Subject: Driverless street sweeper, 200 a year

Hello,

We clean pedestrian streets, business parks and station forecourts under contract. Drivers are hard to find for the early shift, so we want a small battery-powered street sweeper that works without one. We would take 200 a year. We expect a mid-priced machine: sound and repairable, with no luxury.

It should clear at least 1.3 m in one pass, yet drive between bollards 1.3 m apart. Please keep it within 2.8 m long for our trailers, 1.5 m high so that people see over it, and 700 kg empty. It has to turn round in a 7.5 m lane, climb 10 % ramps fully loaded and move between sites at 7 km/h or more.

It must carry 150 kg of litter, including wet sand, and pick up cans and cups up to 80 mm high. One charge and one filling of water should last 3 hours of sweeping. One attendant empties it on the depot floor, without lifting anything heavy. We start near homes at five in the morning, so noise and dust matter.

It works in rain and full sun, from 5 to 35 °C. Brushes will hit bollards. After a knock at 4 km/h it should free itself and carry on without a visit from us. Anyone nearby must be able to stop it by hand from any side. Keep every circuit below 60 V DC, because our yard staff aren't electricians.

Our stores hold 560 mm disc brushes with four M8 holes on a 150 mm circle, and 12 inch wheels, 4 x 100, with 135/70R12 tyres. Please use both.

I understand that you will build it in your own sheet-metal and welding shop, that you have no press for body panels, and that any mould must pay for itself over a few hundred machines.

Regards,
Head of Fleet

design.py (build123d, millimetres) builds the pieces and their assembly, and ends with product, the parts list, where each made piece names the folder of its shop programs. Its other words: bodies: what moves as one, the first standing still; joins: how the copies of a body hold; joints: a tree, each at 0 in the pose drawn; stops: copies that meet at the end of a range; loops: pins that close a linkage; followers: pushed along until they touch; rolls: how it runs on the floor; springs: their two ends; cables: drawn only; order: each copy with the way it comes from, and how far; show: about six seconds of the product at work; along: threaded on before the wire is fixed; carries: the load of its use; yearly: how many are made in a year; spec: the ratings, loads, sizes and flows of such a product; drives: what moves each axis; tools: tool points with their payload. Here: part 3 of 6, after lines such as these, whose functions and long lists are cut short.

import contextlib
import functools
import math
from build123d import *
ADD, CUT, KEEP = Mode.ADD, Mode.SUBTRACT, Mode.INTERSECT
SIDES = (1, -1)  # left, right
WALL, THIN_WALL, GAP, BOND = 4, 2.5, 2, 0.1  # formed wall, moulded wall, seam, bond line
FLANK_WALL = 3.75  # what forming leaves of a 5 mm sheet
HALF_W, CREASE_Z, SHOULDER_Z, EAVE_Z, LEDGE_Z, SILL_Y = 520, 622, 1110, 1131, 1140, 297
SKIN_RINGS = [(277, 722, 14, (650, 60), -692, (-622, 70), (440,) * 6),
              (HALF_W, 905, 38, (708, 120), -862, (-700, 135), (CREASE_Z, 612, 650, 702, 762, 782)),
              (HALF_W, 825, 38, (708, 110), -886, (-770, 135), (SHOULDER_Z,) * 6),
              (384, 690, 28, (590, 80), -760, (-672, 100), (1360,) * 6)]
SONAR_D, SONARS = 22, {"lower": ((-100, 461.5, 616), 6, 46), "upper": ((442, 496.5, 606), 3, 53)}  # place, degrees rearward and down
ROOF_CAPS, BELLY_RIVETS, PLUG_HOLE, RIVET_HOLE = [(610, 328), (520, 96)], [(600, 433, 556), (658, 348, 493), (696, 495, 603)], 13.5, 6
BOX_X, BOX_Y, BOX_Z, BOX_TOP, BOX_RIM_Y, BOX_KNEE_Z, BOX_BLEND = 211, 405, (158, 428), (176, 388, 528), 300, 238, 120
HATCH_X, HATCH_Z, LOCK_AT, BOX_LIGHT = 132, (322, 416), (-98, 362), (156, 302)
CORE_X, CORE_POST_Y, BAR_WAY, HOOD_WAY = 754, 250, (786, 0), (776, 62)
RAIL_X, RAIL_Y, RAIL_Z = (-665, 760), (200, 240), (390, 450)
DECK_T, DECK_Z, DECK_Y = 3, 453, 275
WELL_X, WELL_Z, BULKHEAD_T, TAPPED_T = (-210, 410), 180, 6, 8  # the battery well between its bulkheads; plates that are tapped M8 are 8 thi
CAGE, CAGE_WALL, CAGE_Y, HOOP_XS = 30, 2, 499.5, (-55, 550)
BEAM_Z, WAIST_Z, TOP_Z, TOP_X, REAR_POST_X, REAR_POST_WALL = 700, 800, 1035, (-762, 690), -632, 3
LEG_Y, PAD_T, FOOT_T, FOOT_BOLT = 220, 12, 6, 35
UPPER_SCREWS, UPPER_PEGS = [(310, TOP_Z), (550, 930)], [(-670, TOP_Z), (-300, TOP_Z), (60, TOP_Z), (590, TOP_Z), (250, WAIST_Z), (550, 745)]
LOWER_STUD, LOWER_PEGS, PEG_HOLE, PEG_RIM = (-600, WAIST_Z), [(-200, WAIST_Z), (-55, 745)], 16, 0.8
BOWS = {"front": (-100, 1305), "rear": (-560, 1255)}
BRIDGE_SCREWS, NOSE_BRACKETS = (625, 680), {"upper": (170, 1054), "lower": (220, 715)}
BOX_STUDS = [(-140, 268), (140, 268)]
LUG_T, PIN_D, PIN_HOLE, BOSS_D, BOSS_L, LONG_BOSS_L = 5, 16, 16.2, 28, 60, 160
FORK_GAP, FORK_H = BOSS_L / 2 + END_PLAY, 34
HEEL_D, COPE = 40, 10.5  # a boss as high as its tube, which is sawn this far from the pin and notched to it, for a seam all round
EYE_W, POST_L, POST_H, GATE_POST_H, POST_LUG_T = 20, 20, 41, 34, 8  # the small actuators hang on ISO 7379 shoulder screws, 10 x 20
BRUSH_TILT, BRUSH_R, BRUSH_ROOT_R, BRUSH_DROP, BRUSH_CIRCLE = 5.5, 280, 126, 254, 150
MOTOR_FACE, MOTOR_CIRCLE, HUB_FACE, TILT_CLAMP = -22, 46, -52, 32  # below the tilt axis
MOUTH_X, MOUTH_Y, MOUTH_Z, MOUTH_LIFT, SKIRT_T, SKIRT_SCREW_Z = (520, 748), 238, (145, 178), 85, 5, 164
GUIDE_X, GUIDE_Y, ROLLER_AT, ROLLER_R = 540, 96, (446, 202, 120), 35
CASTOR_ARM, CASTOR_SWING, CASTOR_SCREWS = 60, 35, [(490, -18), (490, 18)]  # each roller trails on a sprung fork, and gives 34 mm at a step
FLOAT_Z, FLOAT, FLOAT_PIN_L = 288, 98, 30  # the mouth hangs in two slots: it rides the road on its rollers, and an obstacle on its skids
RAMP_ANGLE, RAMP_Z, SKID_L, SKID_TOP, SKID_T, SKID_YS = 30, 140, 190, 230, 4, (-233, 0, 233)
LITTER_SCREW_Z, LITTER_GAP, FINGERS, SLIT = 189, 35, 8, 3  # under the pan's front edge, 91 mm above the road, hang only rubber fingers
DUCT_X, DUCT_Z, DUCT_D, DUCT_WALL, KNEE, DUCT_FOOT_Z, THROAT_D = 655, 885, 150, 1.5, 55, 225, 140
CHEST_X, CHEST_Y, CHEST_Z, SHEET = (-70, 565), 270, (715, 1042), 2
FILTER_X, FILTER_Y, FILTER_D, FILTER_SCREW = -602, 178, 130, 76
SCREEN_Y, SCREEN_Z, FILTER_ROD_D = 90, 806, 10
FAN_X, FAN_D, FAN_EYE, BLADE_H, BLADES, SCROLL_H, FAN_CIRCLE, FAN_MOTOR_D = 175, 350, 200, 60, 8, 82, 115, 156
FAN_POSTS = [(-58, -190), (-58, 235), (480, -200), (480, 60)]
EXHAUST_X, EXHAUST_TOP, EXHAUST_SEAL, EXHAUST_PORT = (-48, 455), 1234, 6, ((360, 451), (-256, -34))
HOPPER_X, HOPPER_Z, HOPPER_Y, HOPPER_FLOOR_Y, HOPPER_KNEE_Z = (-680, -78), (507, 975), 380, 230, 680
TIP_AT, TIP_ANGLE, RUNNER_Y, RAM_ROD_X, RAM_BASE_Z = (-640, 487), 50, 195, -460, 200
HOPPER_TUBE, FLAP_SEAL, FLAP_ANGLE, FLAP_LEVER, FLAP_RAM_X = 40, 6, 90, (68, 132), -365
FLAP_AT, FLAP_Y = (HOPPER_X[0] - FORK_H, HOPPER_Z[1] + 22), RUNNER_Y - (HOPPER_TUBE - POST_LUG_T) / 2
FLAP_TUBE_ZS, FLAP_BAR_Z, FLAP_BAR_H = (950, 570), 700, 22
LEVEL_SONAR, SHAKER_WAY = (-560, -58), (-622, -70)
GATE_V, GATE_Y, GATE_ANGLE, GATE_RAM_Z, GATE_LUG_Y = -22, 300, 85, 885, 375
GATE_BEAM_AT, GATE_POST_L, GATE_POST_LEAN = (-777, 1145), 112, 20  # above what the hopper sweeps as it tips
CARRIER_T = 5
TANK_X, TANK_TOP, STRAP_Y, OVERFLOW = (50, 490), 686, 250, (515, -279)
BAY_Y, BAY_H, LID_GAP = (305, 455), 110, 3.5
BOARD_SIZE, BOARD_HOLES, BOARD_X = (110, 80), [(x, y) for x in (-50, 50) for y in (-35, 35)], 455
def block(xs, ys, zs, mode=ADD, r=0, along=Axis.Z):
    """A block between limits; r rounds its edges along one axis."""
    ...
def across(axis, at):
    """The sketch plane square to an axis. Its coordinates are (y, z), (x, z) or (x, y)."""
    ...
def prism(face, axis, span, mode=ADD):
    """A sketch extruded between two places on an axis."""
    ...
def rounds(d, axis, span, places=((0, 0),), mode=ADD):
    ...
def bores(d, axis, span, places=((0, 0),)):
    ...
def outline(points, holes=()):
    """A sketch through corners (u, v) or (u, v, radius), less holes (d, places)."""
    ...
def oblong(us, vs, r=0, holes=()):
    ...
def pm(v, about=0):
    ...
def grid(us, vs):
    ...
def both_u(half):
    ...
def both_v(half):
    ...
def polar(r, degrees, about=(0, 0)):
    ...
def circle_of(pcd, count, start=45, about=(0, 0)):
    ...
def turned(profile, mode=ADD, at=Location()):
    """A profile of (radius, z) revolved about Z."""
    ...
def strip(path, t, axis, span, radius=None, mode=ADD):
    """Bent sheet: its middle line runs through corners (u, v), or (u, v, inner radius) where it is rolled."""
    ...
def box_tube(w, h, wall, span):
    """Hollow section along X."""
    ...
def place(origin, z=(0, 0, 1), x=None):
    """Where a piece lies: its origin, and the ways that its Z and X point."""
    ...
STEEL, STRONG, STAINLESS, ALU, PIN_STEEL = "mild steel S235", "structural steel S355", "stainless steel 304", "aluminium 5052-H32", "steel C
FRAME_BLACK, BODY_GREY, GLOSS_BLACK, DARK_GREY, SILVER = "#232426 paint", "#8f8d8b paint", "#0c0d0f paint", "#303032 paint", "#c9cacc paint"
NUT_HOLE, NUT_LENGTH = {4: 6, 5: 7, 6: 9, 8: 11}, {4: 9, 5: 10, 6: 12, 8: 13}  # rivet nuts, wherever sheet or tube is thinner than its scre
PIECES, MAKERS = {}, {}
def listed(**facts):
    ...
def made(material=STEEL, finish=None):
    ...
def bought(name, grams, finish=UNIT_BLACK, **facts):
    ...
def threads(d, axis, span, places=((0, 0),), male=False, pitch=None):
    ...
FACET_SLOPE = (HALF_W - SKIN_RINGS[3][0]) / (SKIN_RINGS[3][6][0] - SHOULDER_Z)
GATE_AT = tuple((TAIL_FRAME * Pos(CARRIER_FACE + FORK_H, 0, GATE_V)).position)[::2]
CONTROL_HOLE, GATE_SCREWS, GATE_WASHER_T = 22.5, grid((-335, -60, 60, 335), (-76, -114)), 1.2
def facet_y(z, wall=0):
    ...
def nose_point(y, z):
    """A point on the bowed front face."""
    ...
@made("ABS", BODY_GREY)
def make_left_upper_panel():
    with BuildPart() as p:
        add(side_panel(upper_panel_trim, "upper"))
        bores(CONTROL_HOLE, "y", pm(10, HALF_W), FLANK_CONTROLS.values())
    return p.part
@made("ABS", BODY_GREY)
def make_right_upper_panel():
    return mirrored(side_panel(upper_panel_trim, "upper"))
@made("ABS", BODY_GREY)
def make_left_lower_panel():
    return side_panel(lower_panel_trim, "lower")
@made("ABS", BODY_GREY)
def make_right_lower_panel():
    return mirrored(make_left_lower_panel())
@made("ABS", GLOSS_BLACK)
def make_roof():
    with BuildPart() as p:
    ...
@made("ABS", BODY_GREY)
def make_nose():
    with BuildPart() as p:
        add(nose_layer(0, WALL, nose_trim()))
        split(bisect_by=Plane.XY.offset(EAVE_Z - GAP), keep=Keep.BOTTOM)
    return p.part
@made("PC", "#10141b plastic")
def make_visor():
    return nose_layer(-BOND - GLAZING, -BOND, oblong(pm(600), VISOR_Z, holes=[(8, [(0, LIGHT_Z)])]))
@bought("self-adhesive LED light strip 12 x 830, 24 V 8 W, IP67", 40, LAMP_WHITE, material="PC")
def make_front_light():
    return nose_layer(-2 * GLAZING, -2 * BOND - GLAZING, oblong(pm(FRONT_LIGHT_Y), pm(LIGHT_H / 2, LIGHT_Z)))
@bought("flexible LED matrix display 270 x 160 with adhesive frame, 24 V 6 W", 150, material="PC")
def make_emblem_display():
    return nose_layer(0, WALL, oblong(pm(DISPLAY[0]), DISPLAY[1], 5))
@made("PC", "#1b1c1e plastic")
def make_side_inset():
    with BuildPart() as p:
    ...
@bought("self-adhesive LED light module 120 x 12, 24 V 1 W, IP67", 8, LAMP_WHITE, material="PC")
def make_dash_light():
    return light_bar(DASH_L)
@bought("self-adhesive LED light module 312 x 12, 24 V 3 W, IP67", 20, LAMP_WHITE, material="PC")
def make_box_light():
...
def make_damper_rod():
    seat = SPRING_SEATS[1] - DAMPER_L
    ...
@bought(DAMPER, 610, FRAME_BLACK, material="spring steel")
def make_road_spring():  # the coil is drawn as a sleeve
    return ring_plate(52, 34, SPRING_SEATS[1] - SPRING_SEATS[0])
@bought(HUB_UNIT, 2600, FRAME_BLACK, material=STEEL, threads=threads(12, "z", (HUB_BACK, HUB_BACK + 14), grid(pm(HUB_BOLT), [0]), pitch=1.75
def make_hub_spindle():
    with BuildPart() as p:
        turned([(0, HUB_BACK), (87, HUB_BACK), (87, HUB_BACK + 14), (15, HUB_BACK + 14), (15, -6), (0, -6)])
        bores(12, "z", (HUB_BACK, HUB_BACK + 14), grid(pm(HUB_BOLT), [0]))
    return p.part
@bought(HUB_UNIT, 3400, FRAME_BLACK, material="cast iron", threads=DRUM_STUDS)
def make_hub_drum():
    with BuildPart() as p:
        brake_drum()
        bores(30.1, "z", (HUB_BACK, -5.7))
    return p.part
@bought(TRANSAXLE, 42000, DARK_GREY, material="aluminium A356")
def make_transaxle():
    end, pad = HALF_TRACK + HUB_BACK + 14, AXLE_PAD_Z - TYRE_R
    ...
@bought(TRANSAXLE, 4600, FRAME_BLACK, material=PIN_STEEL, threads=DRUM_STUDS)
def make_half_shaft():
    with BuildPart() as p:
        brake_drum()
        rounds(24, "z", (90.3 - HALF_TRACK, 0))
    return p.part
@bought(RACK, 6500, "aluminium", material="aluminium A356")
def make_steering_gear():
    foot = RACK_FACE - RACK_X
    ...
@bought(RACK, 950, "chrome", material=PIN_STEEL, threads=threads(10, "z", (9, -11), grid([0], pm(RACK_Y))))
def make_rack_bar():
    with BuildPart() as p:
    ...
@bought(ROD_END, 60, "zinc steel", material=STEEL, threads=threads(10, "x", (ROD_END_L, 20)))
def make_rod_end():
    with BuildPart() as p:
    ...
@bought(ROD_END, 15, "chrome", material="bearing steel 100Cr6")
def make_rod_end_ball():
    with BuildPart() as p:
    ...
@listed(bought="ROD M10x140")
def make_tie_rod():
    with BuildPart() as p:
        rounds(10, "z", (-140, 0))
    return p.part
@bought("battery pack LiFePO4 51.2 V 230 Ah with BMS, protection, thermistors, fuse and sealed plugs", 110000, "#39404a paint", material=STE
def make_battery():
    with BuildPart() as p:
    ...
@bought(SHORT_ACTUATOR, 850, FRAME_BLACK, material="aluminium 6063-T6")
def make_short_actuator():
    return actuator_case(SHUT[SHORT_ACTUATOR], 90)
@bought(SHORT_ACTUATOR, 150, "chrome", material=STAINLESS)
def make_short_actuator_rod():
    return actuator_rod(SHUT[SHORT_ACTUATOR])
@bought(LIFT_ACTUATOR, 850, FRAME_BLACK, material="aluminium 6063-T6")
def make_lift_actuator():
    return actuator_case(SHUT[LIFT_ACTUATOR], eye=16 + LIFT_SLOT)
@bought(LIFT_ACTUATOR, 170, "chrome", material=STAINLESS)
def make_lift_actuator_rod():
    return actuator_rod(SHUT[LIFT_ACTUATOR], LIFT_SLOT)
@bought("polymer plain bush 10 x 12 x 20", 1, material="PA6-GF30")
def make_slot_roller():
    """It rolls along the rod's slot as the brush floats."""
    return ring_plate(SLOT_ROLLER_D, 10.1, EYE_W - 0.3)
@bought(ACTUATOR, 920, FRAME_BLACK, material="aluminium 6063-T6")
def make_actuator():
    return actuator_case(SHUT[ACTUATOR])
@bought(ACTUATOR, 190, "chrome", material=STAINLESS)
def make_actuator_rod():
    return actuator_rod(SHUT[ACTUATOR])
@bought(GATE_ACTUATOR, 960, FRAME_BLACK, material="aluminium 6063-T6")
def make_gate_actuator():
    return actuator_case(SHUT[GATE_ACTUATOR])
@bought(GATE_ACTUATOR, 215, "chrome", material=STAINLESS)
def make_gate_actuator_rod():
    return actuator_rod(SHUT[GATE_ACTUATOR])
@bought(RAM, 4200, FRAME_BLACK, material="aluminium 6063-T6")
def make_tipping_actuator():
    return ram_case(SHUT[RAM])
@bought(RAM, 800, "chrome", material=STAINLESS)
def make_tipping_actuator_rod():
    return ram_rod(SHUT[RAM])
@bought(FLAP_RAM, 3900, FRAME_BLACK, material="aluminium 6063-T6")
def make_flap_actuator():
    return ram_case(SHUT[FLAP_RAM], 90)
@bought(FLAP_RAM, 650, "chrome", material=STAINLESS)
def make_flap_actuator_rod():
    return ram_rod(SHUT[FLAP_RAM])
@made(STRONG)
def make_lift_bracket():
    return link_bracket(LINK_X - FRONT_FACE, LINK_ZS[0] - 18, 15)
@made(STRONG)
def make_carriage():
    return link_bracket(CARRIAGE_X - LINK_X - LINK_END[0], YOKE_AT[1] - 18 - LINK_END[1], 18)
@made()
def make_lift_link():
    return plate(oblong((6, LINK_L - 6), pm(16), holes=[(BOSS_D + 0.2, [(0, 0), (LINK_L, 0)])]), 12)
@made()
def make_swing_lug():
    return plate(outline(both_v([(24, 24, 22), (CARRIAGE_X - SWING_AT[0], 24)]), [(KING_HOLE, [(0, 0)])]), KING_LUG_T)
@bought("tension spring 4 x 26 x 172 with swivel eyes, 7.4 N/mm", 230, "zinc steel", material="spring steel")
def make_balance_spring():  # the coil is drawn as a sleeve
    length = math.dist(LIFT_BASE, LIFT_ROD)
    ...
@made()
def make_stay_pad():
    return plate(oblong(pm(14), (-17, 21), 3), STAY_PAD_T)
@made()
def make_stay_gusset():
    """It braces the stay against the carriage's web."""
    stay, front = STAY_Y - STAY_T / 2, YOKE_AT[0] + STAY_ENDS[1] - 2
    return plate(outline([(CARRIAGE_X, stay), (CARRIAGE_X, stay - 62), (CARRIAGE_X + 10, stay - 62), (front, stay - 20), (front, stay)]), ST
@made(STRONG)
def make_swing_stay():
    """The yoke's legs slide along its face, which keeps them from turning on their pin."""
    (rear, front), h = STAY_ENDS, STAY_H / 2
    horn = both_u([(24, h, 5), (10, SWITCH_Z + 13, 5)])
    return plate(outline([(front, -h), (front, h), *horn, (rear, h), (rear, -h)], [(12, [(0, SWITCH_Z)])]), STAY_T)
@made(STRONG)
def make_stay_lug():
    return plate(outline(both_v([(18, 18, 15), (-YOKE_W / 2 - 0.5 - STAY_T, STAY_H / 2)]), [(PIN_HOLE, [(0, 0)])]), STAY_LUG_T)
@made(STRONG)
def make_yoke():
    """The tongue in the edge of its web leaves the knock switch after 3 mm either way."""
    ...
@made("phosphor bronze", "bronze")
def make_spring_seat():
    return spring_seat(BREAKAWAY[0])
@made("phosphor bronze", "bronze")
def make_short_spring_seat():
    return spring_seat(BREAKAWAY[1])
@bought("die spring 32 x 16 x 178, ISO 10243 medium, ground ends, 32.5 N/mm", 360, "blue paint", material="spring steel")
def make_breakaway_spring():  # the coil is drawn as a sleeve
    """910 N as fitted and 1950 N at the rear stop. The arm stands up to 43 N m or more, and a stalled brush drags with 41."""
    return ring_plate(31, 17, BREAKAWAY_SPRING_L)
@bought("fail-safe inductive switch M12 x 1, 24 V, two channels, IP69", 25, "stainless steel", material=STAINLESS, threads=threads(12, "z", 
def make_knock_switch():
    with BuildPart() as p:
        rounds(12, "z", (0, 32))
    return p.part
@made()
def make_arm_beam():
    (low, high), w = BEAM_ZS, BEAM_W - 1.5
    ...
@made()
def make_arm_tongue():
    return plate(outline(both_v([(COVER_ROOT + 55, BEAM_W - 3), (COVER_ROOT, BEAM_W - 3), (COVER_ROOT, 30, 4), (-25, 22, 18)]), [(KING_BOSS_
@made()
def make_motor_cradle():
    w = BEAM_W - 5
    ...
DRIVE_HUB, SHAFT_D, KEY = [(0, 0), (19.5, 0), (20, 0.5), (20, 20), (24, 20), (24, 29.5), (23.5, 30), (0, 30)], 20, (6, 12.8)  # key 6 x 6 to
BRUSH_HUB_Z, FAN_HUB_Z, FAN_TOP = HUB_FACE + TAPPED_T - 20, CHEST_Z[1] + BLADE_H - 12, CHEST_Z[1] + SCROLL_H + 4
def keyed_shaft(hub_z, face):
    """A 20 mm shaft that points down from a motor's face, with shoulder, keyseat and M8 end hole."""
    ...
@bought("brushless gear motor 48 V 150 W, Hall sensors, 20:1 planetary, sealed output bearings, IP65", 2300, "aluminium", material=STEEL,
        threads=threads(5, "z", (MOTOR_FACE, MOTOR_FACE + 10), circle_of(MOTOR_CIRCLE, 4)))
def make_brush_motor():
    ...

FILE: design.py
@bought(PIECES["Brush motor"]["bought"], 250, "steel", material=PIN_STEEL, threads=threads(8, "z", (BRUSH_HUB_Z + 1, BRUSH_HUB_Z + 21)))
def make_brush_shaft():
    with BuildPart() as p:
        keyed_shaft(BRUSH_HUB_Z, MOTOR_FACE + 3)
        rounds(30, "z", (MOTOR_FACE + 3, MOTOR_FACE + 20))
    return p.part


@made()
def make_drive_hub():
    with BuildPart() as p:
        turned(DRIVE_HUB)
        bores(SHAFT_D, "z", (0, 30))
        chamfer(p.edges().filter_by(GeomType.CIRCLE).group_by(SortBy.RADIUS)[0], 0.5)
        block((0, KEY[1]), pm(KEY[0] / 2), (0, 30), CUT)
    return p.part


@bought("parallel key 6 x 6 x 20, DIN 6885", 6, "steel", material=PIN_STEEL)
def make_key():
    with BuildPart() as p:
        block((6.5, 12.5), pm(3), (5, 25))
    return p.part


@bought("large washer 8.4 x 30 x 2.5", 12, "zinc steel", material=STEEL)
def make_end_washer():
    with BuildPart() as p:
        turned([(4.2, -2.5), (15, -2.5), (15, 0), (4.2, 0)])
    return p.part


def ring_plate(d, hole, t, *holes):
    with BuildPart() as p:
        rounds(d, "z", (0, t))
        for size, places in ((hole, [(0, 0)]), *holes):
            bores(size, "z", (0, t), places)
    return p.part


@made()
def make_brush_flange():
    return ring_plate(BRUSH_CIRCLE + 26, 40.3, TAPPED_T, (8, circle_of(BRUSH_CIRCLE, 4)))


# ---------------------------------------------------------------- suction mouth

MOUTH_MID, MOUTH_HALF = sum(MOUTH_X) / 2, (MOUTH_X[1] - MOUTH_X[0]) / 2
LONG_SKIRT, SIDE_SKIRT, LITTER_FLAP = (MOUTH_Y + SKIRT_T, (-215, 0, 215)), (MOUTH_HALF, pm(55)), (SKID_YS[2] / 2 - SKID_T, (-90, 0, 90))  # half length, screws
SKIRT_GRIP, SKIRT_HEM = 4, 12  # the screws come tight on limiters, with the rubber squeezed by a fifth


@made(STAINLESS, FRAME_BLACK)
def make_mouth_pan():
    """Its front flange stands up, out of the litter's way, and its side walls carry on the slope of the skids."""
    x, y, low, top = MOUTH_HALF - 1, MOUTH_Y - 1, MOUTH_Z[0], MOUTH_Z[1] - 1
    with BuildPart() as p:
        strip(both_u([(y, low), (y, top)]), SHEET, "x", pm(x - 5))
        prism(outline([(x - 5, top - 5), polar(-60, RAMP_ANGLE, (x - 5, top - 5)), (x - 5, low - 5)]), "y", pm(MOUTH_Y), CUT)
        strip([(x, LITTER_SCREW_Z + SKIRT_HEM), (x, top), (-x, top), (-x, RAMP_Z)], SHEET, "y", pm(y - 5))
        bores(NUT_HOLE[5], "x", pm(5, x), [(middle + u, LITTER_SCREW_Z) for middle in pm(SKID_YS[2] / 2) for u in LITTER_FLAP[1]])
        bores(NUT_HOLE[5], "x", pm(5, -x), grid(LONG_SKIRT[1], [SKIRT_SCREW_Z]))
        bores(NUT_HOLE[5], "y", pm(300), grid(SIDE_SKIRT[1], [SKIRT_SCREW_Z]))
        bores(THROAT_D - 2 * DUCT_WALL, "z", pm(5, top), [(DUCT_X - MOUTH_MID, 0)])
    return p.part


def skid(tail, tail_top):
    """It hooks over the pan's flange. Lowered, its tip is as high as the prow's lower edge."""
    front, top, flange = MOUTH_X[1], MOUTH_Z[1], LITTER_SCREW_Z + SKIRT_HEM
    x, z = polar(SKID_L, RAMP_ANGLE, (front, top - SHEET))
    return plate(outline([(tail, top), (front - 6, top), (front - 6, flange, 2), (front, flange), (front, top - SHEET), (x, z, 3), (x - 4, z + 10, 3), (front - 10, SKID_TOP), (tail, tail_top)]), SKID_T)


@made(STAINLESS, FRAME_BLACK)
def make_middle_skid():
    return skid(DUCT_X + THROAT_D / 2, DUCT_FOOT_Z - 8)


@made(STAINLESS, FRAME_BLACK)
def make_side_skid():
    return skid(MOUTH_MID, MOUTH_Z[1] + 6)


@made(STAINLESS, FRAME_BLACK)
def make_mouth_ramp():
    """It lifts the rear wall over what has passed under the front edge, and closes a box under the guide rods."""
    return plate(oblong((-SHEET, (MOUTH_Z[1] - SHEET - RAMP_Z) / math.sin(math.radians(RAMP_ANGLE))), pm(MOUTH_Y - 5)), SHEET)


@made(STAINLESS, FRAME_BLACK)
def make_rod_foot():
    return plate(oblong((-16, 48), pm(30), 6, [(GUIDE_D + 0.2, [(0, 0)])]), LUG_T)


def skirt(half, screws, low, t, hole=8.2, level=SKIRT_SCREW_Z):
    return plate(oblong(pm(half), (low, level + SKIRT_HEM), 2, [(hole, grid(screws, [level]))]), t)


@bought("compression limiter M5, 8 x 4", 0.9, "stainless steel", material=STAINLESS)
def make_skirt_limiter():
    return ring_plate(8, 5.3, SKIRT_GRIP)


@made("rubber NR", "black rubber")
def make_front_flap():
    """The air draws its fingers inward, and a can or bottle lifts them with 3 N."""
    pitch = 2 * LITTER_FLAP[0] / FINGERS
    with BuildPart() as p:
        add(skirt(*LITTER_FLAP, MOUTH_LIFT + LITTER_GAP, SKIRT_T, level=LITTER_SCREW_Z))
        for k in range(1, FINGERS):
            block(pm(SLIT / 2, pitch * (k - FINGERS / 2)), (MOUTH_LIFT, LITTER_SCREW_Z - SKIRT_HEM), pm(SKIRT_T), CUT, 1)
    return p.part


@made("rubber NR", "black rubber")
def make_rear_skirt():
    return skirt(*LONG_SKIRT, MOUTH_LIFT + 5, SKIRT_T)


@made("rubber NR", "black rubber")
def make_side_skirt():
    return skirt(*SIDE_SKIRT, MOUTH_LIFT + 10, SKIRT_T)


@made(STAINLESS, DARK_GREY)
def make_long_clamp_strip():
    return skirt(*LONG_SKIRT, SKIRT_SCREW_Z - SKIRT_HEM, SHEET, 5.5)

@made(STAINLESS, DARK_GREY)
def make_front_clamp_strip():
    return skirt(*LITTER_FLAP, LITTER_SCREW_Z - SKIRT_HEM, SHEET, 5.5, LITTER_SCREW_Z)


@made(STAINLESS, DARK_GREY)
def make_side_clamp_strip():
    (half, screws), top = SIDE_SKIRT, SKIRT_SCREW_Z + SKIRT_HEM
    return plate(outline(both_u([(half - 6, top), (half - 6, top - 4), polar(-40, RAMP_ANGLE, (half - 6, top - 4))]), [(5.5, grid(screws, [SKIRT_SCREW_Z]))]), SHEET)


@made(STAINLESS, FRAME_BLACK)
def make_float_lug():
    with BuildPart() as p:
        extrude(outline(both_u([(20, MOUTH_Z[1]), (14, FLOAT_Z + 13, 10)])), 2, both=True)
        with BuildSketch():
            with Locations((0, FLOAT_Z - 0.2 - FLOAT / 2)):
                SlotCenterToCenter(FLOAT, 10.4, rotation=90)
        extrude(amount=2, both=True, mode=CUT)
    return p.part


@made(STAINLESS, FRAME_BLACK)
def make_roller_arm():
    return plate(oblong((CASTOR_SCREWS[0][0] - 16, MOUTH_X[0] + 70), pm(28), 6, [(6.6, CASTOR_SCREWS)]), LUG_T)


CASTOR = "spring-loaded fixed castor, polyurethane wheel 70 x 20 on a trailing fork, 60 N preload, 120 N at 34 mm"
CASTOR_AXLE = ROLLER_AT[::2]
CASTOR_PIVOT = polar(CASTOR_ARM, CASTOR_SWING, CASTOR_AXLE)


@bought(CASTOR, 170, "zinc steel", material=STEEL, threads=threads(6, "z", (MOUTH_Z[1], MOUTH_Z[1] - 8), CASTOR_SCREWS))
def make_castor_housing():  # without the torsion spring inside it
    (x, z), top = CASTOR_PIVOT, MOUTH_Z[1]
    with BuildPart() as p:
        block(pm(16, CASTOR_SCREWS[0][0]), pm(26), (top - 8, top), r=4)
        prism(outline([(x - 16, top), (x - 16, z - 15, 12), (x + 11, z - 15, 10), (x + 11, top)], [(10.1, [CASTOR_PIVOT])]), "y", pm(10))
        with BuildSketch(across("y", 0)):
            with Locations(CASTOR_PIVOT):
                SlotArc(Edge.make_circle(10, start_angle=180, end_angle=180 + CASTOR_SWING), 5.05)  # its ends stop the fork
        extrude(amount=10, both=True, mode=CUT)
        bores(6, "z", (top - 8, top), CASTOR_SCREWS)
    return p.part


@bought(CASTOR, 130, "zinc steel", material=STEEL)
def make_castor_fork():
    with BuildPart() as p:
        for s in SIDES:
            prism(Pos(*CASTOR_AXLE) * Rot(0, 0, CASTOR_SWING) * oblong((-10, CASTOR_ARM + 10), pm(10), 9), "y", (s * 10.3, s * 14))
        rounds(10, "y", pm(14), [CASTOR_AXLE, CASTOR_PIVOT])
        rounds(5, "y", pm(14), [polar(-10, CASTOR_SWING, CASTOR_PIVOT)])
    return p.part


@bought(CASTOR, 80, material="TPU")
def make_roller():
    with BuildPart() as p:
        turned(both_v([(ROLLER_R, 10, 3), (5.1, 10)]))
    return p.part


GUIDE_D, GUIDE_L = 15, 270  # in 16 mm bushes: the play takes up what two welded rods stray


@made(STAINLESS)
def make_guide_rod():
    with BuildPart() as p:
        rounds(GUIDE_D, "z", (0, GUIDE_L))
    return p.part


def pipe(d, length, mitres=(0, 0)):
    """Duct tube along X. A mitre moves the cut forward on the +Y side."""
    a, b = (d * math.tan(math.radians(m)) for m in mitres)
    with BuildPart() as p:
        rounds(d, "x", (-d, length + d))
        bores(d - 2 * DUCT_WALL, "x", (-d, length + d))
        prism(outline([(-a * 0.55, -0.55 * d), (length - b * 0.55, -0.55 * d), (length + b, d), (a, d)]), "z", pm(d), KEEP)
    return p.part


PIPES = {"Throat": (THROAT_D, 167, (0, 0)), "Duct riser": (DUCT_D, DUCT_Z - KNEE - DUCT_FOOT_Z, (0, 22.5)),
         "Duct knee": (DUCT_D, KNEE * math.sqrt(2), (-22.5, 22.5)), "Duct run": (DUCT_D, DUCT_X - KNEE - CHEST_X[0], (-22.5, 0))}


@made(STAINLESS)
def make_throat():
    return pipe(*PIPES["Throat"])


@made(STAINLESS)
def make_duct_riser():
    return pipe(*PIPES["Duct riser"])


@made(STAINLESS)
def make_duct_knee():
    return pipe(*PIPES["Duct knee"])


@made(STAINLESS)
def make_duct_run():
    return pipe(*PIPES["Duct run"])


@bought("felt wiper ring 140 x 147 x 12", 6, "grey felt", material="felt")
def make_wiper_ring():
    return ring_plate(DUCT_D - 2 * DUCT_WALL - BOND, THROAT_D + BOND, 12)


# ---------------------------------------------------------------- clean-air chest, fan and exhaust

CHEST_BOLTS = grid(HOOP_XS, pm(CHEST_Y + 16))
FILTERS, OUTLET = grid(pm(FILTER_Y), [DUCT_Z]), [(195, -30), (150, -260)]
FILTER_SCREWS, FILTER_SPIGOT = [at for centre in FILTERS for at in circle_of(2 * FILTER_SCREW, 2, 0, centre)], FILTER_D - 16


@made(STAINLESS)
def make_chest_floor():
    return plate(oblong(CHEST_X, pm(CHEST_Y + 28), 3, [(6.6, CHEST_BOLTS)]), SHEET)


@made(STAINLESS)
def make_chest_hood():
    y, top = CHEST_Y - 1, CHEST_Z[1] - 1
    with BuildPart() as p:
        strip([(y, CHEST_Z[0] + SHEET), (y, top), (-y, top), (-y, CHEST_Z[0] + SHEET)], SHEET, "x", (CHEST_X[0] + SHEET, CHEST_X[1] - SHEET))
        bores(FAN_EYE - 10, "z", pm(5, top), [(FAN_X, 0)])
        bores(NUT_HOLE[4], "z", pm(5, top), unit_screws(CHEST_UNITS))
    return p.part


def chest_wall(*holes):
    return plate(oblong(pm(CHEST_Y), (CHEST_Z[0] + SHEET, CHEST_Z[1]), holes=[(DUCT_D + 0.3, [(0, DUCT_Z)]), *holes]), SHEET)


@made(STAINLESS)
def make_chest_front():
    return chest_wall()


@made(STAINLESS)
def make_chest_back():
    return chest_wall((FILTER_D, FILTERS))


@made("foam", "black foam")
def make_hopper_seal():
    with BuildPart() as p:
        extrude(oblong(pm(CHEST_Y), pm(88, DUCT_Z), 10), 1.5 * (CHEST_X[0] - HOPPER_X[1]))  # squeezed by a third
        for y in (-FILTER_Y, 0, FILTER_Y):
            block(pm(79, y), pm(76, DUCT_Z), (0, 20), CUT, 10)
    return p.part


@made()
def make_scroll():
    with BuildPart() as p:
        strip([OUTLET[0], (195, 210, 185), (-235, 210, 205), (-235, -260, 230), OUTLET[1]], SHEET, "z", (0, SCROLL_H))
    return p.part


@made()
def make_outlet_wall():
    """It turns the scroll's air up through the fan plate."""
    (tongue, lip), x = OUTLET, EXHAUST_X[1] - FAN_X
    with BuildPart() as p:
        strip([(tongue[0] + SHEET / 2, tongue[1] + SHEET / 2), (x, tongue[1] + SHEET / 2), (x, lip[1]), lip], SHEET, "z", (0, SCROLL_H))
    return p.part


@made()
def make_fan_guard():
    with BuildPart() as p:
        extrude(oblong(pm(math.dist(*OUTLET) / 2 - 1.5), pm(SCROLL_H / 2)), SHEET)
        with BuildSketch():
            with GridLocations(10.5, 0, 21, 1):
                SlotOverall(SCROLL_H - 8, 8, rotation=90)
        extrude(amount=SHEET, mode=CUT)
    return p.part


@made()
def make_fan_plate():
    holes = [(40, [(FAN_X, 0)]), (9, circle_of(FAN_CIRCLE, 4, about=(FAN_X, 0)) + FAN_POSTS)]
    with BuildPart() as p:
        extrude(outline([(-72, -265, 40), (495, -265, 20), (495, 80, 20), (375, 215, 60), (-72, 256, 15)], holes), 2, both=True)
        block(*EXHAUST_PORT, pm(2), CUT, 8)
    return p.part


def exhaust_y(z):
    return facet_y(z, FLANK_WALL + BOND + EXHAUST_SEAL)


@made(ALU, FRAME_BLACK)
def make_exhaust_floor():
    (rear, front), y = EXHAUST_X, exhaust_y(FAN_TOP + SHEET)
    edge = [(front + 40, 220, 10), (front, 280), (front, y), (rear, y), (rear, 290), (rear - 22, 255, 10)]
    with BuildPart() as p:
        extrude(outline(both_v(edge), [(FAN_MOTOR_D + 1, [(FAN_X, 0)]), (9, FAN_POSTS), (4, grid((0, 400), pm(y - 12)))]), SHEET)  # rain from the vents drains at the corners
        block(*EXHAUST_PORT, (0, SHEET), CUT, 8)
    return p.part


@made(ALU, FRAME_BLACK)
def make_exhaust_hood():
    """The filtered air cools the fan motor, slows under the lining and leaves by the vents of both flanks."""
    (rear, front), low, top = (EXHAUST_X[0] + 1, EXHAUST_X[1] - 1), FAN_TOP + SHEET, EXHAUST_TOP - 1
    with BuildPart() as p:
        strip([(rear, low), (rear, top), (front, top), (front, low)], SHEET, "y", pm(HALF_W))
        prism(outline(both_u([(exhaust_y(low), low), (exhaust_y(top - 4), top - 4), (exhaust_y(top - 4), top + 2)])), "x", EXHAUST_X, KEEP)
        bores(FAN_MOTOR_D + 1, "z", pm(5, top), [(FAN_X, 0)])
    return p.part


@made("foam", "black foam")
def make_exhaust_lining():
    return plate(oblong(pm(235), pm(150), 10), 10)


@made("foam", "black foam")
def make_exhaust_seal():
    half, high = (EXHAUST_X[1] - EXHAUST_X[0]) / 2, (EXHAUST_TOP - FAN_TOP) / 2 * math.hypot(1, FACET_SLOPE)
    with BuildPart() as p:
        extrude(oblong(pm(half + 6), pm(high + 6), 5), EXHAUST_SEAL + 2)  # squeezed by a quarter
        block(pm(half - 7), pm(high - 7), (0, 10), CUT, 3)
    return p.part


@made()
def make_impeller_disc():
    return ring_plate(FAN_D, 40.3, 3)


@made()
def make_impeller_shroud():
    return ring_plate(FAN_D, FAN_EYE, SHEET)


@made(STRONG)
def make_impeller_vane():
    with BuildPart() as p:
        strip([(FAN_EYE / 2 + 4, 0), (140, -45, 110), polar(FAN_D / 2 - 3, -42)], 3, "z", (0, BLADE_H))
    return p.part


FAN_MOTOR = "permanent-magnet fan motor 48 V 2.5 kW 4000 rpm, Hall sensors, sealed bearings, IP65"


@bought(FAN_MOTOR, 11200, FRAME_BLACK, material="aluminium A356", threads=threads(8, "z", (0, 15), circle_of(FAN_CIRCLE, 4)))
def make_fan_motor():
    with BuildPart() as p:
        turned([(15.05, 0), (FAN_MOTOR_D / 2, 0), (FAN_MOTOR_D / 2, 140, 10), (0, 140), (0, 120.2), (15.05, 120.2)])
        block((0, 55), pm(32), (140, 168), r=4)
        bores(8, "z", (0, 15), circle_of(FAN_CIRCLE, 4))
    return p.part


@bought(FAN_MOTOR, 800, "steel", material=PIN_STEEL, threads=threads(8, "z", (FAN_HUB_Z - FAN_TOP + 1, FAN_HUB_Z - FAN_TOP + 21)))
def make_fan_shaft():
    with BuildPart() as p:
        keyed_shaft(FAN_HUB_Z - FAN_TOP, 3)
        rounds(30, "z", (3, 120))
    return p.part


# ---------------------------------------------------------------- hopper, 195 L, of which 120 L lie under the inlet and the screens

def hopper_section(inset=0):
    slope = math.atan2(HOPPER_KNEE_Z - HOPPER_Z[0], HOPPER_Y - HOPPER_FLOOR_Y)
    return both_u([(HOPPER_Y - inset, HOPPER_Z[1] - inset), (HOPPER_Y - inset, HOPPER_KNEE_Z + inset * math.tan(math.pi / 4 - slope / 2)),
                   (HOPPER_FLOOR_Y - inset * math.tan(slope / 2), HOPPER_Z[0] + inset)])


@made(STAINLESS)
def make_hopper_trough():
    with BuildPart() as p:
        strip([(y, min(z, HOPPER_Z[1] - SHEET)) for y, z in hopper_section(SHEET / 2)], SHEET, "x", (HOPPER_X[0], HOPPER_X[1] - SHEET))
    return p.part


@made(STAINLESS)
def make_hopper_top():
    holes = [(SONAR_D, [LEVEL_SONAR]), (20.5, [SHAKER_WAY]), (NUT_HOLE[4], unit_screws(HOPPER_UNITS))]
    return plate(oblong((HOPPER_X[0], HOPPER_X[1] - SHEET), pm(HOPPER_Y), holes=holes), SHEET)


@made(STAINLESS)
def make_hopper_front():
    return plate(outline(hopper_section(), [(DUCT_D, [(0, DUCT_Z)]), (FILTER_SPIGOT + 1, FILTERS)]), SHEET)


FILTER_ROOM = (FILTER_X + SHEET, HOPPER_X[1] - SHEET)
FILTER_ROD_L = FILTER_ROOM[1] - FILTER_ROOM[0]
FILTER_RODS = [polar((FILTER_D + FILTER_ROD_D) / 2 + 1, a, centre) for centre in FILTERS for a in (-50, -130)]


@made(STAINLESS)
def make_filter_screen():
    """The air rises to a cartridge through 0.06 m2 of slots, too slowly to hold leaves, and the shaken dust falls back through them."""
    with BuildPart() as p:
        strip([(SCREEN_Y + 1, HOPPER_Z[1] - SHEET), (SCREEN_Y + 1, SCREEN_Z + 1), (HOPPER_Y - SHEET, SCREEN_Z + 1)], SHEET, "x", pm(FILTER_ROD_L / 2))
        with BuildSketch(Plane.XY.offset(SCREEN_Z)):
            with Locations((0, (SCREEN_Y + HOPPER_Y) / 2)), GridLocations(168, 19, 3, 14):
                SlotOverall(156, 10)
        extrude(amount=SHEET, mode=CUT)
    return p.part


@made(STAINLESS)
def make_filter_wall():
    """It carries both cartridges and their shaker."""
    holes = [(FILTER_D + 1, FILTERS), (NUT_HOLE[4], FILTER_SCREWS + unit_screws(FILTER_UNITS))]
    return plate(oblong(pm(HOPPER_Y - SHEET), (SCREEN_Z, HOPPER_Z[1] - SHEET), holes=holes), SHEET)


@made(STAINLESS)
def make_filter_rod():
    """A cartridge slides home on two of them."""
    with BuildPart() as p:
        rounds(FILTER_ROD_D, "z", (0, FILTER_ROD_L))
    return p.part


@bought("pleated polyester filter cartridge 130 x 522, 2.5 m2, water-repellent, closed flange, a gasket at each end", 1400, "white plastic", material="PP")
def make_filter():
    """The dust stays on its outside. It is drawn out rearward, under the open flap."""
    r, spigot, end = FILTER_D / 2, FILTER_SPIGOT / 2, FILTER_X - FILTER_ROOM[1]
    with BuildPart() as p:
        turned([(0, 3), (r + 6, 3), (r + 6, 0), (r, 0), (r, end), (spigot, end), (spigot, end - 2), (spigot - 3, end - 7), (r - 13, end - 7), (r - 13, -3), (0, -3)])
        add([Solid.make_box(2 * FILTER_D, 5, -end - 40, Plane((-FILTER_D, -2.5, end + 20))).rotate(Axis.Z, 30 * k + 15) for k in range(6)], mode=CUT)  # the open media
        prism(oblong(pm(FILTER_SCREW + 9), pm(14), 8), "z", (0, 3))
        bores(4.5, "z", (0, 3), circle_of(2 * FILTER_SCREW, 2, 0))
    return p.part


@made(STAINLESS)
def make_baffle():
    with BuildPart() as p:
        strip([(-300, HOPPER_Z[1] - 3), (-340, HOPPER_Z[1] - 3), (-480, SCREEN_Z)], SHEET, "y", pm(SCREEN_Y))
    return p.part


@made()
def make_hopper_runner():
    return tube(HOPPER_TUBE, HOPPER_TUBE, 3, (TIP_AT[0] + COPE, -130), [(HEEL_D, TIP_AT[0])])


@made()
def make_hopper_beam():
    return tube(HOPPER_TUBE, HOPPER_TUBE, 3, pm(RUNNER_Y - HOPPER_TUBE / 2))


@made()
def make_hopper_lintel():
    """With a beam as its spine, it closes the flap actuator's force between hinges and base: the sheet takes none of it."""
    return tube(HOPPER_TUBE, HOPPER_TUBE, 3, pm(HOPPER_Y - 10))


@made(STRONG)
def make_flap_anchor():
    """It is welded along both corners of the spine, and takes the flap actuator's 6000 N."""
    (front, rear), knee = (-62, 28), 3 * LUG_T + 2
    with BuildPart() as p:
        channel(FORK_GAP, LUG_T, FORK_H + 18, (front, rear), 2 * LUG_T)
        leg = [(front, -1), (rear, -1), (rear, knee), (15, FORK_H + 18, 15), (-14, FORK_H + 18, 25), (front, knee)]
        prism(outline(leg, [(PIN_HOLE, [(0, FORK_H)])]), "x", pm(50), KEEP)
    return p.part


@bought("rubber buffer 25 x 14 with M6 x 12 stud", 15, "black rubber", material="rubber NR", threads=threads(6, "z", (0, -12), male=True))
def make_buffer():
    with BuildPart() as p:
        turned([(0, -12), (3, -12), (3, 0), (12.5, 0), (12.5, 14, 2), (0, 14)])
    return p.part


@made(STAINLESS)
def make_hopper_flap():
    return plate(outline([(*p, 5) for p in hopper_section(-4)]), SHEET)


@made("foam", "black foam")
def make_flap_seal():
    with BuildPart() as p:
        extrude(outline(hopper_section(-4)), FLAP_SEAL / 2 + 1, both=True)  # squeezed by a quarter
        extrude(outline(hopper_section(12)), FLAP_SEAL, both=True, mode=CUT)
    return p.part


FLAP_BACK, FLAP_CRANK = HOPPER_X[0] - FLAP_SEAL - SHEET, polar(*FLAP_LEVER, FLAP_AT)


@made()
def make_flap_rib():
    back, (x, z), (heel, low) = FLAP_BACK, FLAP_AT, (TIP_AT[0] - HEEL_D / 2, TIP_AT[1])
    toe = [(back - 12, low + 2, 8), (heel, low - 5), (heel, low + 9), (back, low + 15)]  # the actuator presses it on the hopper's hinge boss
    with BuildPart() as p:
        edge = [(x + 21, z + 21, 18), (x - 21, z + 21, 18), (x - 21, FLAP_TUBE_ZS[1] - 20, 20), *toe, (back, z - 26)]
        extrude(outline(edge, [(BOSS_D + 0.2, [FLAP_AT])]), POST_LUG_T / 2, both=True)
        block((back - FLAP_BAR_H, back), pm(LUG_T / 2 + 0.1, FLAP_BAR_Z), pm(POST_LUG_T), CUT)
    return p.part


@made()
def make_flap_bar():
    return plate(outline(both_v([(0, HOPPER_Y), (-8, HOPPER_Y), (-FLAP_BAR_H, FLAP_Y + 40)])), LUG_T)


@made(STRONG)
def make_flap_crank():
    (x, z), rear, (low, top) = FLAP_CRANK, FLAP_BACK - HOPPER_TUBE, pm(HOPPER_TUBE / 2, FLAP_TUBE_ZS[0])
    edge = [(x + 19, z + 19, 17), (x - 21, z + 19, 17), (x - 8, top, 40), (rear - 10, low + 4), (rear, low + 4), (rear, top, 6), (FLAP_BACK - 8, top), (x + 22, z - 34, 20)]
    return plate(outline(edge, [(PIN_HOLE, [FLAP_CRANK])]), LUG_T)


# ---------------------------------------------------------------- cage

CAGE_OUT, BAY_MID, BAY_HALF, BAY_SCREW = CAGE_Y + CAGE / 2, sum(BAY_Y) / 2, (BAY_Y[1] - BAY_Y[0]) / 2, 50
BEAM_NUTS = [s * y for s in SIDES for y in (CHEST_Y + 16, *pm(BAY_SCREW, BAY_MID))]


def cage_tube(span, through_y=(), through_z=()):
    return tube(CAGE, CAGE, CAGE_WALL, span, through_y, through_z)


FLANK_HOLES = {LOWER_STUD: 7, **dict.fromkeys(UPPER_PEGS + LOWER_PEGS, PEG_HOLE), **dict.fromkeys(UPPER_SCREWS, NUT_HOLE[5])}


def stud_holes(z, span):
    return [(d, x) for (x, level), d in FLANK_HOLES.items() if level == z and span[0] < x < span[1]]


@made()
def make_cage_foot():
    return plate(oblong(pm(50), pm(18), 4, [(11, grid(pm(FOOT_BOLT), [0]))]), FOOT_T)


@made()
def make_cage_leg():
    return cage_tube((DECK_Z + PAD_T + FOOT_T, BEAM_Z - CAGE / 2))


@made()
def make_cage_beam():
    return cage_tube(pm(CAGE_OUT), through_z=[(NUT_HOLE[6], y) for y in BEAM_NUTS])


@made()
def make_cage_post():
    return cage_tube((BEAM_Z + CAGE / 2, TOP_Z - CAGE / 2), [(d, z) for (x, z), d in FLANK_HOLES.items() if x == HOOP_XS[1]])


@made(STRONG)
def make_rear_post():
    return tube(CAGE, CAGE, REAR_POST_WALL, (WAIST_Z + CAGE / 2, TOP_Z - CAGE / 2))


@made()
def make_waist_rail():
    span = (HOOP_XS[0] + CAGE / 2, HOOP_XS[1] - CAGE / 2)
    return cage_tube(span, stud_holes(WAIST_Z, span))


@made()
def make_rear_waist_rail():
    span = (REAR_POST_X - CAGE / 2, HOOP_XS[0] - CAGE / 2)
    return cage_tube(span, stud_holes(WAIST_Z, span))


@made()
def make_top_rail():
    return cage_tube(TOP_X, stud_holes(TOP_Z, TOP_X) + [(NUT_HOLE[5], x) for x, _ in BOWS.values()], [(NUT_HOLE[5], x) for x in BRIDGE_SCREWS])


@made()
def make_gate_beam():
    return cage_tube(pm(CAGE_Y - CAGE))


@made()
def make_gate_post():
    rise = CAGE * math.tan(math.radians(GATE_POST_LEAN))
    with BuildPart() as p:
        box_tube(CAGE, CAGE, CAGE_WALL, (-GATE_POST_L, rise))
        prism(outline([(-GATE_POST_L, -CAGE), (-rise, -CAGE), (rise, CAGE), (-GATE_POST_L, CAGE)]), "z", pm(CAGE), KEEP)
    return p.part


@made()
def make_gate_arm():
    """Cranked between the open tailgate's edge and the tipped hopper."""
    (x, z), beam, under = GATE_AT, GATE_BEAM_AT[0], GATE_BEAM_AT[1] - CAGE / 2
    return plate(outline([(x + 3, z - 17), (x + 42, z - 12, 20), (beam + 13, under), (beam - 15, under), (x + 32, z + 14, 10), (x + 3, z + 17)], [(BOSS_D + 0.2, [GATE_AT])]), BULKHEAD_T)


GATE_STUB_H, GATE_STUB_YS = 50, (GATE_LUG_Y + 2 * POST_L + EYE_W + POST_LUG_T, CAGE_Y - CAGE / 2)


@made()
def make_gate_stub():
    """As wide as the rear post, it leads the tailgate actuator's force into both of the post's side walls."""
    return tube(CAGE, GATE_STUB_H, 3, GATE_STUB_YS)


@made()
def make_stub_cap():
    return plate(oblong(pm(CAGE / 2 + 3), pm(GATE_STUB_H / 2 + 3), 6), POST_LUG_T)


@made(STRONG)
def make_gate_carrier():
    with BuildPart() as p:
        extrude(oblong(pm(GATE_LUG_Y + 4), (-125, -5), 6, [(5, GATE_SCREWS), (4, [at[::-1] for at in ears(JUNCTION, GATE_JUNCTION[::-1])])]), CARRIER_T)
        for span in ((-250, -180), (-40, 40), (80, 250)):
            block(span, (-100, -30), (0, CARRIER_T), CUT, 15)
    return p.part


def roof_bow(top):
    y, off = CAGE_Y - CAGE / 2 - 1.5, WALL + BOND + 1.5
    knee = SHOULDER_Z + (facet_y(SHOULDER_Z, off) - y) / FACET_SLOPE
    with BuildPart() as p:
        strip(both_u([(y, TOP_Z - 12), (y, knee), (facet_y(top, off), top)]), 3, "x", pm(20))
        bores(5.5, "y", pm(600), [(0, TOP_Z)])
    return p.part


@made(ALU, FRAME_BLACK)
def make_front_bow():
    return roof_bow(BOWS["front"][1])


@made(ALU, FRAME_BLACK)
def make_rear_bow():
    return roof_bow(BOWS["rear"][1])


NOSE_LEAN, NOSE_FOOT = math.degrees(math.atan2(SKIN_RINGS[1][1] - SKIN_RINGS[2][1], SHOULDER_Z - CREASE_Z)), 62


def nose_seat(y, z):
    """Where a bracket that stands at height z lies on the nose's inner face."""
    point, run = nose_point(y, z), nose_point(y + 1, z) - nose_point(y - 1, z)
    out = Vector(run.Y, -run.X, 0).normalized()
    return place(point - out * (WALL + 2 * BOND) / math.cos(math.radians(NOSE_LEAN)), x=out)


def nose_screw(y, z):
    return (nose_seat(y, z) * Pos(-NOSE_FOOT, 0)).position


@made(ALU)
def make_nose_bracket():
    lean = math.tan(math.radians(NOSE_LEAN))
    x = -1.5 * (lean + math.hypot(1, lean))
    with BuildPart() as p:
        strip([(-NOSE_FOOT - 14, 1.5), (x, 1.5), (x - 44 * lean, 45.5)], 3, "y", pm(14))
        bores(5.5, "z", (0, 3), [(-NOSE_FOOT, 0)])
    return p.part


@made()
def make_nose_arm():
    return cage_tube((HOOP_XS[1] + CAGE / 2, 850), through_z=[(NUT_HOLE[5], nose_screw(*NOSE_BRACKETS["lower"]).X)])


@made()
def make_bridge():
    screw = nose_screw(*NOSE_BRACKETS["upper"])
    with BuildPart() as p:
        strip([(597, -35), (597, 2), (608, 2)], 4, "y", pm(440))
        holes = [(5.5, grid(BRIDGE_SCREWS, pm(CAGE_Y))), (NUT_HOLE[5], grid([screw.X], pm(screw.Y))), (4, unit_screws(BRIDGE_UNITS)), (9, grid([CORE_X], pm(CORE_POST_Y)))]
        prism(outline(both_v([(775, 290, 10), (692, 470), (692, CAGE_OUT - 2, 4), (608, CAGE_OUT - 2, 4)]), holes), "z", (0, 4))
    return p.part


def bonding_stud(length, base):
    with BuildPart() as p:
        turned([(0, -length), (3, -length), (3, 0), (19, 0), (19, base - BOND), (0, base - BOND)])
    return p.part


@bought("bonding stud M6 x 40 on a 38 mm perforated base", 18, "zinc steel", material=STEEL, threads=threads(6, "z", (0, -40), male=True))
def make_bonding_stud():
    return bonding_stud(40, HALF_W - FLANK_WALL - CAGE_OUT)


@bought("bonding stud M6 x 12 on a 38 mm perforated base", 12, "zinc steel", material=STEEL, threads=threads(6, "z", (0, -12), male=True))
def make_short_bonding_stud():
    return bonding_stud(12, BOX_Y - WALL - BOX_FACE)


@bought("ball-end bonding peg 6 x 14 on a 38 mm perforated base", 10, "stainless steel", material=STAINLESS)
def make_bonding_peg():
    face = HALF_W - FLANK_WALL - CAGE_OUT - BOND
    with BuildPart() as p:
        turned([(0, -13), (1.5, -13), (3.7, -8), (3.7, -5.5), (3, -5), (3, PEG_RIM), (19, PEG_RIM), (19, face), (0, face)])
    return p.part


@bought("soft panel grommet for a 16 mm hole in 2 mm sheet and a 6 mm peg, 40 Shore A", 1.5, "black rubber", material="rubber EPDM")
def make_peg_grommet():
    return grommet(PEG_HOLE, 6, CAGE_WALL, PEG_RIM, 2.5)


@bought("push rivet for a 6 mm hole, head 10", 0.4, material="PA6")
def make_panel_rivet():
    return grommet(RIVET_HOLE, 2, FLANK_WALL + 0.4, nose=2)


@bought("bonding washer 6.5 x 38, perforated", 11, "zinc steel", material=STEEL)
def make_bonding_washer():
    return ring_plate(38, 6.5, HALF_W - FLANK_WALL - CAGE_OUT - BOND)


@bought("large washer 5.3 x 20 x 1.2", 3, "stainless steel", material=STAINLESS)
def make_gate_washer():
    return ring_plate(20, 5.3, GATE_WASHER_T)


@listed(bought="MAGNET 20x5.5")
def make_magnet():
    with BuildPart() as p:
        rounds(20, "z", (0, HALF_W - CAGE_OUT))
    return p.part


BOX_FACE, INLET_FLANGE = BOX_Y - WALL - 1.5, 5.5
ISOLATOR_AT, INLET_STUD = (68, LOCK_AT[1]), 30  # behind the right hatch, beside the charging socket


@made()
def make_box_bracket():
    depth, (x, z) = BOX_FACE - RAIL_Y[1] - 3, ISOLATOR_AT
    with BuildPart() as p:
        channel(172, 3, depth, (245, BOX_Z[1] - 4))
        for d, places in ((7, BOX_STUDS), (NUT_HOLE[6], grid(pm(LOCK_AT[0]), LOCK_AT[1:])), (41, [(0, LOCK_AT[1])]), (12, [(0, BOX_LIGHT[1])]), (4, grid(pm(INLET_STUD), LOCK_AT[1:])),
                          (41, [(-x, z)]), (4, grid([-x], pm(INLET_STUD, z)))):
            bores(d, "z", (0, 3), places)
    return p.part


@listed(bought="STUD M4x15")
def make_clinch_stud():
    with BuildPart() as p:
        rounds(4, "z", (0, 15))
    return p.part


def panel_inlet(bore, depth):
    with BuildPart() as p:
        block(pm(38), pm(24), (0, INLET_FLANGE), r=8)
        rounds(40, "z", (-3, 50))
        bores(bore, "z", (-3, depth))
        bores(4.5, "z", (0, INLET_FLANGE), grid(pm(INLET_STUD), [0]))
    return p.part


@bought("charging socket 58 V 60 A, keyed, flange mount", 180, "orange plastic", material="PA6-GF30")
def make_charging_socket():
    return panel_inlet(32, 30)


@bought("battery isolator switch 58 V 250 A, recessed lockable knob, flange mount", 280, "red plastic", material="PA6-GF30")
def make_isolator():
    with BuildPart() as p:
        add(panel_inlet(36, 14))
        block(pm(15), pm(3), (-2, 14), r=2)
    return p.part


@bought("water inlet coupling 3/4 inch with check valve and 15 L/min flow limiter, flange mount", 120, "blue plastic", material="PP")
def make_water_inlet():
    return panel_inlet(16, 50)


@bought("emergency stop button M22 x 1.5, two NC contacts, IP65", 60, "red plastic", material="PA6", threads=threads(22, "z", (0, -42), male=True))
def make_stop_button():
    with BuildPart() as p:
        turned([(0, -42), (11, -42), (11, 0), (16, 0), (16, 6), (10, 6), (10, 16), (20, 16), (20, 28, 8), (0, 28)])
    return p.part


@bought("key switch M22 x 1.5, off and on, IP65", 55, "chrome", material="PA6", threads=threads(22, "z", (0, -42), male=True))
def make_key_switch():
    with BuildPart() as p:
        turned([(0, -42), (11, -42), (11, 0), (15, 0), (15, 6), (10, 8), (10, 14), (0, 14)])
        block(pm(1), pm(4), (4, 14), CUT)
    return p.part


def push_button():
    with BuildPart() as p:
        turned([(0, -42), (11, -42), (11, 0), (15, 0), (15, 9), (12, 9), (12, 7), (0, 8)])
    return p.part


@bought("reset push button M22 x 1.5, one NO contact, IP65", 35, "blue plastic", material="PA6", threads=threads(22, "z", (0, -42), male=True))
def make_reset_button():
    return push_button()


@bought("three-position enabling push button M22 x 1.5, two channels, spring return, IP65", 45, material="PA6", threads=threads(22, "z", (0, -42), male=True))
def make_enabling_button():
    """Gate, flap and hopper move only while it is held. From it the attendant sees the tail and can't reach into it."""
    return push_button()


@bought("reversing buzzer M22 x 1.5, 24 V 1 W, 90 dB, IP65", 40, material="PA6", threads=threads(22, "z", (0, -42), male=True))
def make_sounder():
    with BuildPart() as p:
        turned([(0, -42), (11, -42), (11, 0), (20, 0), (20, 16, 3), (4, 16), (4, 8), (0, 8)])
    return p.part


# ---------------------------------------------------------------- water

TANK_PARTING, TANK_WALL, TANK_DRAFT, TANK_CROWN, STRAP_W = 595, 5, 0.035, 16, 20
OVERFLOW_PORT, ELBOW_DROP, ELBOW_TURN, TANK_OUTLET, LEVEL_PORT = (-205, 673), 45, 45, (125, 476), (-36, 478)


def tank_port(way, y, z):
    return (TANK_X[way > 0] - way * abs(z - TANK_PARTING) * TANK_DRAFT, y, z), (way, 0, 0)


# Filler, outlet, overflow and level switch. The overflow is the open vent too: it passes the inlet's 15 L/min at 0.7 m/s and under 0.01 bar
# The tank fills to 62 L, of which 57 L lie above the level switch. The valve opens every other second: the two jets take 54 L in 3 hours
TANK_PORTS = [(20, *tank_port(-1, 280, 660)), (20, *tank_port(1, *TANK_OUTLET)), (32, *tank_port(1, *OVERFLOW_PORT)), (20, *tank_port(1, *LEVEL_PORT))]


@functools.cache
def tank_body(wall=0):
    """It fills the belly; the straps lie on both sides of its raised middle."""
    foot = STRAP_Y - STRAP_W / 2 - 1
    half = [(279, DECK_Z, 25), (400, TANK_PARTING - 10, 25), (397, TANK_TOP, 25), (foot, TANK_TOP, 2), (foot - 8, TANK_TOP + TANK_CROWN, 14)]
    section = outline(both_u(half)).face().outer_wire()
    ends = [(x + way * (wall + abs(z - TANK_PARTING) * TANK_DRAFT), z) for x, way in zip(TANK_X, SIDES) for z in (400, TANK_PARTING, 750)[::way]]
    with BuildPart(mode=Mode.PRIVATE) as p:
        prism(Face(section.offset_2d(-wall) if wall else section), "x", TANK_X)
        prism(outline(ends), "y", pm(450), KEEP)
        rims = [e for f in p.faces() if abs(f.normal_at().X) > 0.9 for e in f.edges()]
        fillet([e for e in rims if rims.count(e) == 1], 10 - wall)
    return p.part


@made("HDPE", "#e4e2d8 plastic")
def make_water_tank():
    with BuildPart() as p:
        add(tank_body())
        add(tank_body(TANK_WALL), mode=CUT)
        add([Solid.make_cylinder(d / 2, 20).moved(place(*port) * Pos(0, 0, -10)) for d, *port in TANK_PORTS], mode=CUT)
    return p.part


@bought("push-in tank fitting for a 20 mm hole: sealing grommet with lip, and barb for 13 x 19 hose", 12, "black rubber", material="rubber EPDM")
def make_tank_fitting():  # the polypropylene barb is drawn in one with its grommet
    with BuildPart() as p:
        turned([(5, -10), (9.5, -10), (10.8, -5.8), (10, -5.8), (10, 0.6), (14, 0.6), (14, 4), (7, 4), (7, 16), (5, 16)])
    return p.part


@bought("push-in tank elbow for a 32 mm hole: sealing grommet with lip, and barb for 25 x 32 hose", 35, "black rubber", material="rubber EPDM")
def make_overflow_fitting():
    reach = OVERFLOW[0] - TANK_PORTS[2][1][0]
    with BuildPart() as p:
        turned([(0, -10), (15.5, -10), (16.8, -6), (16, -6), (16, 0.8), (18.5, 0.8), (18.5, 4), (14, 4), (14, reach + 14), (0, reach + 14)])
        rounds(26, "y", (0, -ELBOW_DROP), [(0, reach)])
        bores(22, "z", (-10, reach + 11))
        bores(21, "y", (0, -ELBOW_DROP), [(0, reach)])
    return p.part


@bought("push-in water level switch 24 V in a sealing grommet for a 20 mm hole, IP67", 25, "black rubber", material="rubber EPDM")
def make_level_switch():  # the probe is drawn in one with its grommet
    with BuildPart() as p:
        turned([(0, -24), (6, -24, 4), (6, -10), (9.5, -10), (10.8, -5.8), (10, -5.8), (10, 0.6), (14, 0.6), (14, 4), (9, 4), (9, 24), (0, 24)])
    return p.part


@made(STAINLESS)
def make_tank_strap():
    (a, b), low, top = (TANK_X[0] - 1, TANK_X[1] + 1), DECK_Z + 1, TANK_TOP + 1
    with BuildPart() as p:
        strip([(a - 32, low), (a, low), (a, top), (b, top), (b, low), (b + 32, low)], SHEET, "y", pm(STRAP_W / 2))
        bores(6.6, "z", pm(5, low), grid(STRAP_FEET, [0]))
    return p.part


# ---------------------------------------------------------------- electrics

BAY_PLUG_L, FUSE_CAP, FUSE_CAP_D, LID_Z = 85, (460, -10), 100, BAY_H + LID_GAP + SHEET
BAY_FAN_X, BAY_FAN_H, BAY_FAN_EYE, BAY_FAN_SCREWS = 115, 33, 88, grid(pm(41.25), pm(41.25))  # a 92 mm fan's holes, over the computer's fins
LOUVRE_AT, LOUVRE_SIZE = (440, 48), (150, 60)
BAY_PLUGS, BAY_SCREWS, LID_POSTS = grid([3], pm(36)), grid(HOOP_XS, pm(BAY_SCREW)), grid((CHEST_X[0] + 14, CHEST_X[1] - 14), pm(BAY_HALF + 10))


def bay(side, units, *holes):
    y = BAY_HALF - 1
    with BuildPart() as p:
        strip([(y, BAY_H), (y, 1), (-y, 1), (-y, BAY_H)], SHEET, "x", (CHEST_X[0] + SHEET, CHEST_X[1] - SHEET))
        for d, places in ((NUT_HOLE[4], unit_screws(units)), (6.6, BAY_SCREWS), (44.5, BAY_PLUGS), *holes):
            bores(d, "z", (0, SHEET), places)
        prism(oblong(*[pm(size / 2, at) for size, at in zip(LOUVRE_SIZE, LOUVRE_AT)], 3), "y", pm(SHEET, side * y), CUT)
    return p.part


@made()
def make_power_bay():
    return bay(1, POWER_UNITS)


@made()
def make_control_bay():
    return bay(-1, CONTROL_UNITS, (4.2, [(BOARD_X + x, y) for x, y in BOARD_HOLES]))


def bay_end(*holes):
    return plate(oblong(pm(BAY_HALF), (0, BAY_H), holes=holes), SHEET)


@made()
def make_bay_back():
    return bay_end()


@made()
def make_bay_front():
    return bay_end((44.5, [(0, 50)]))
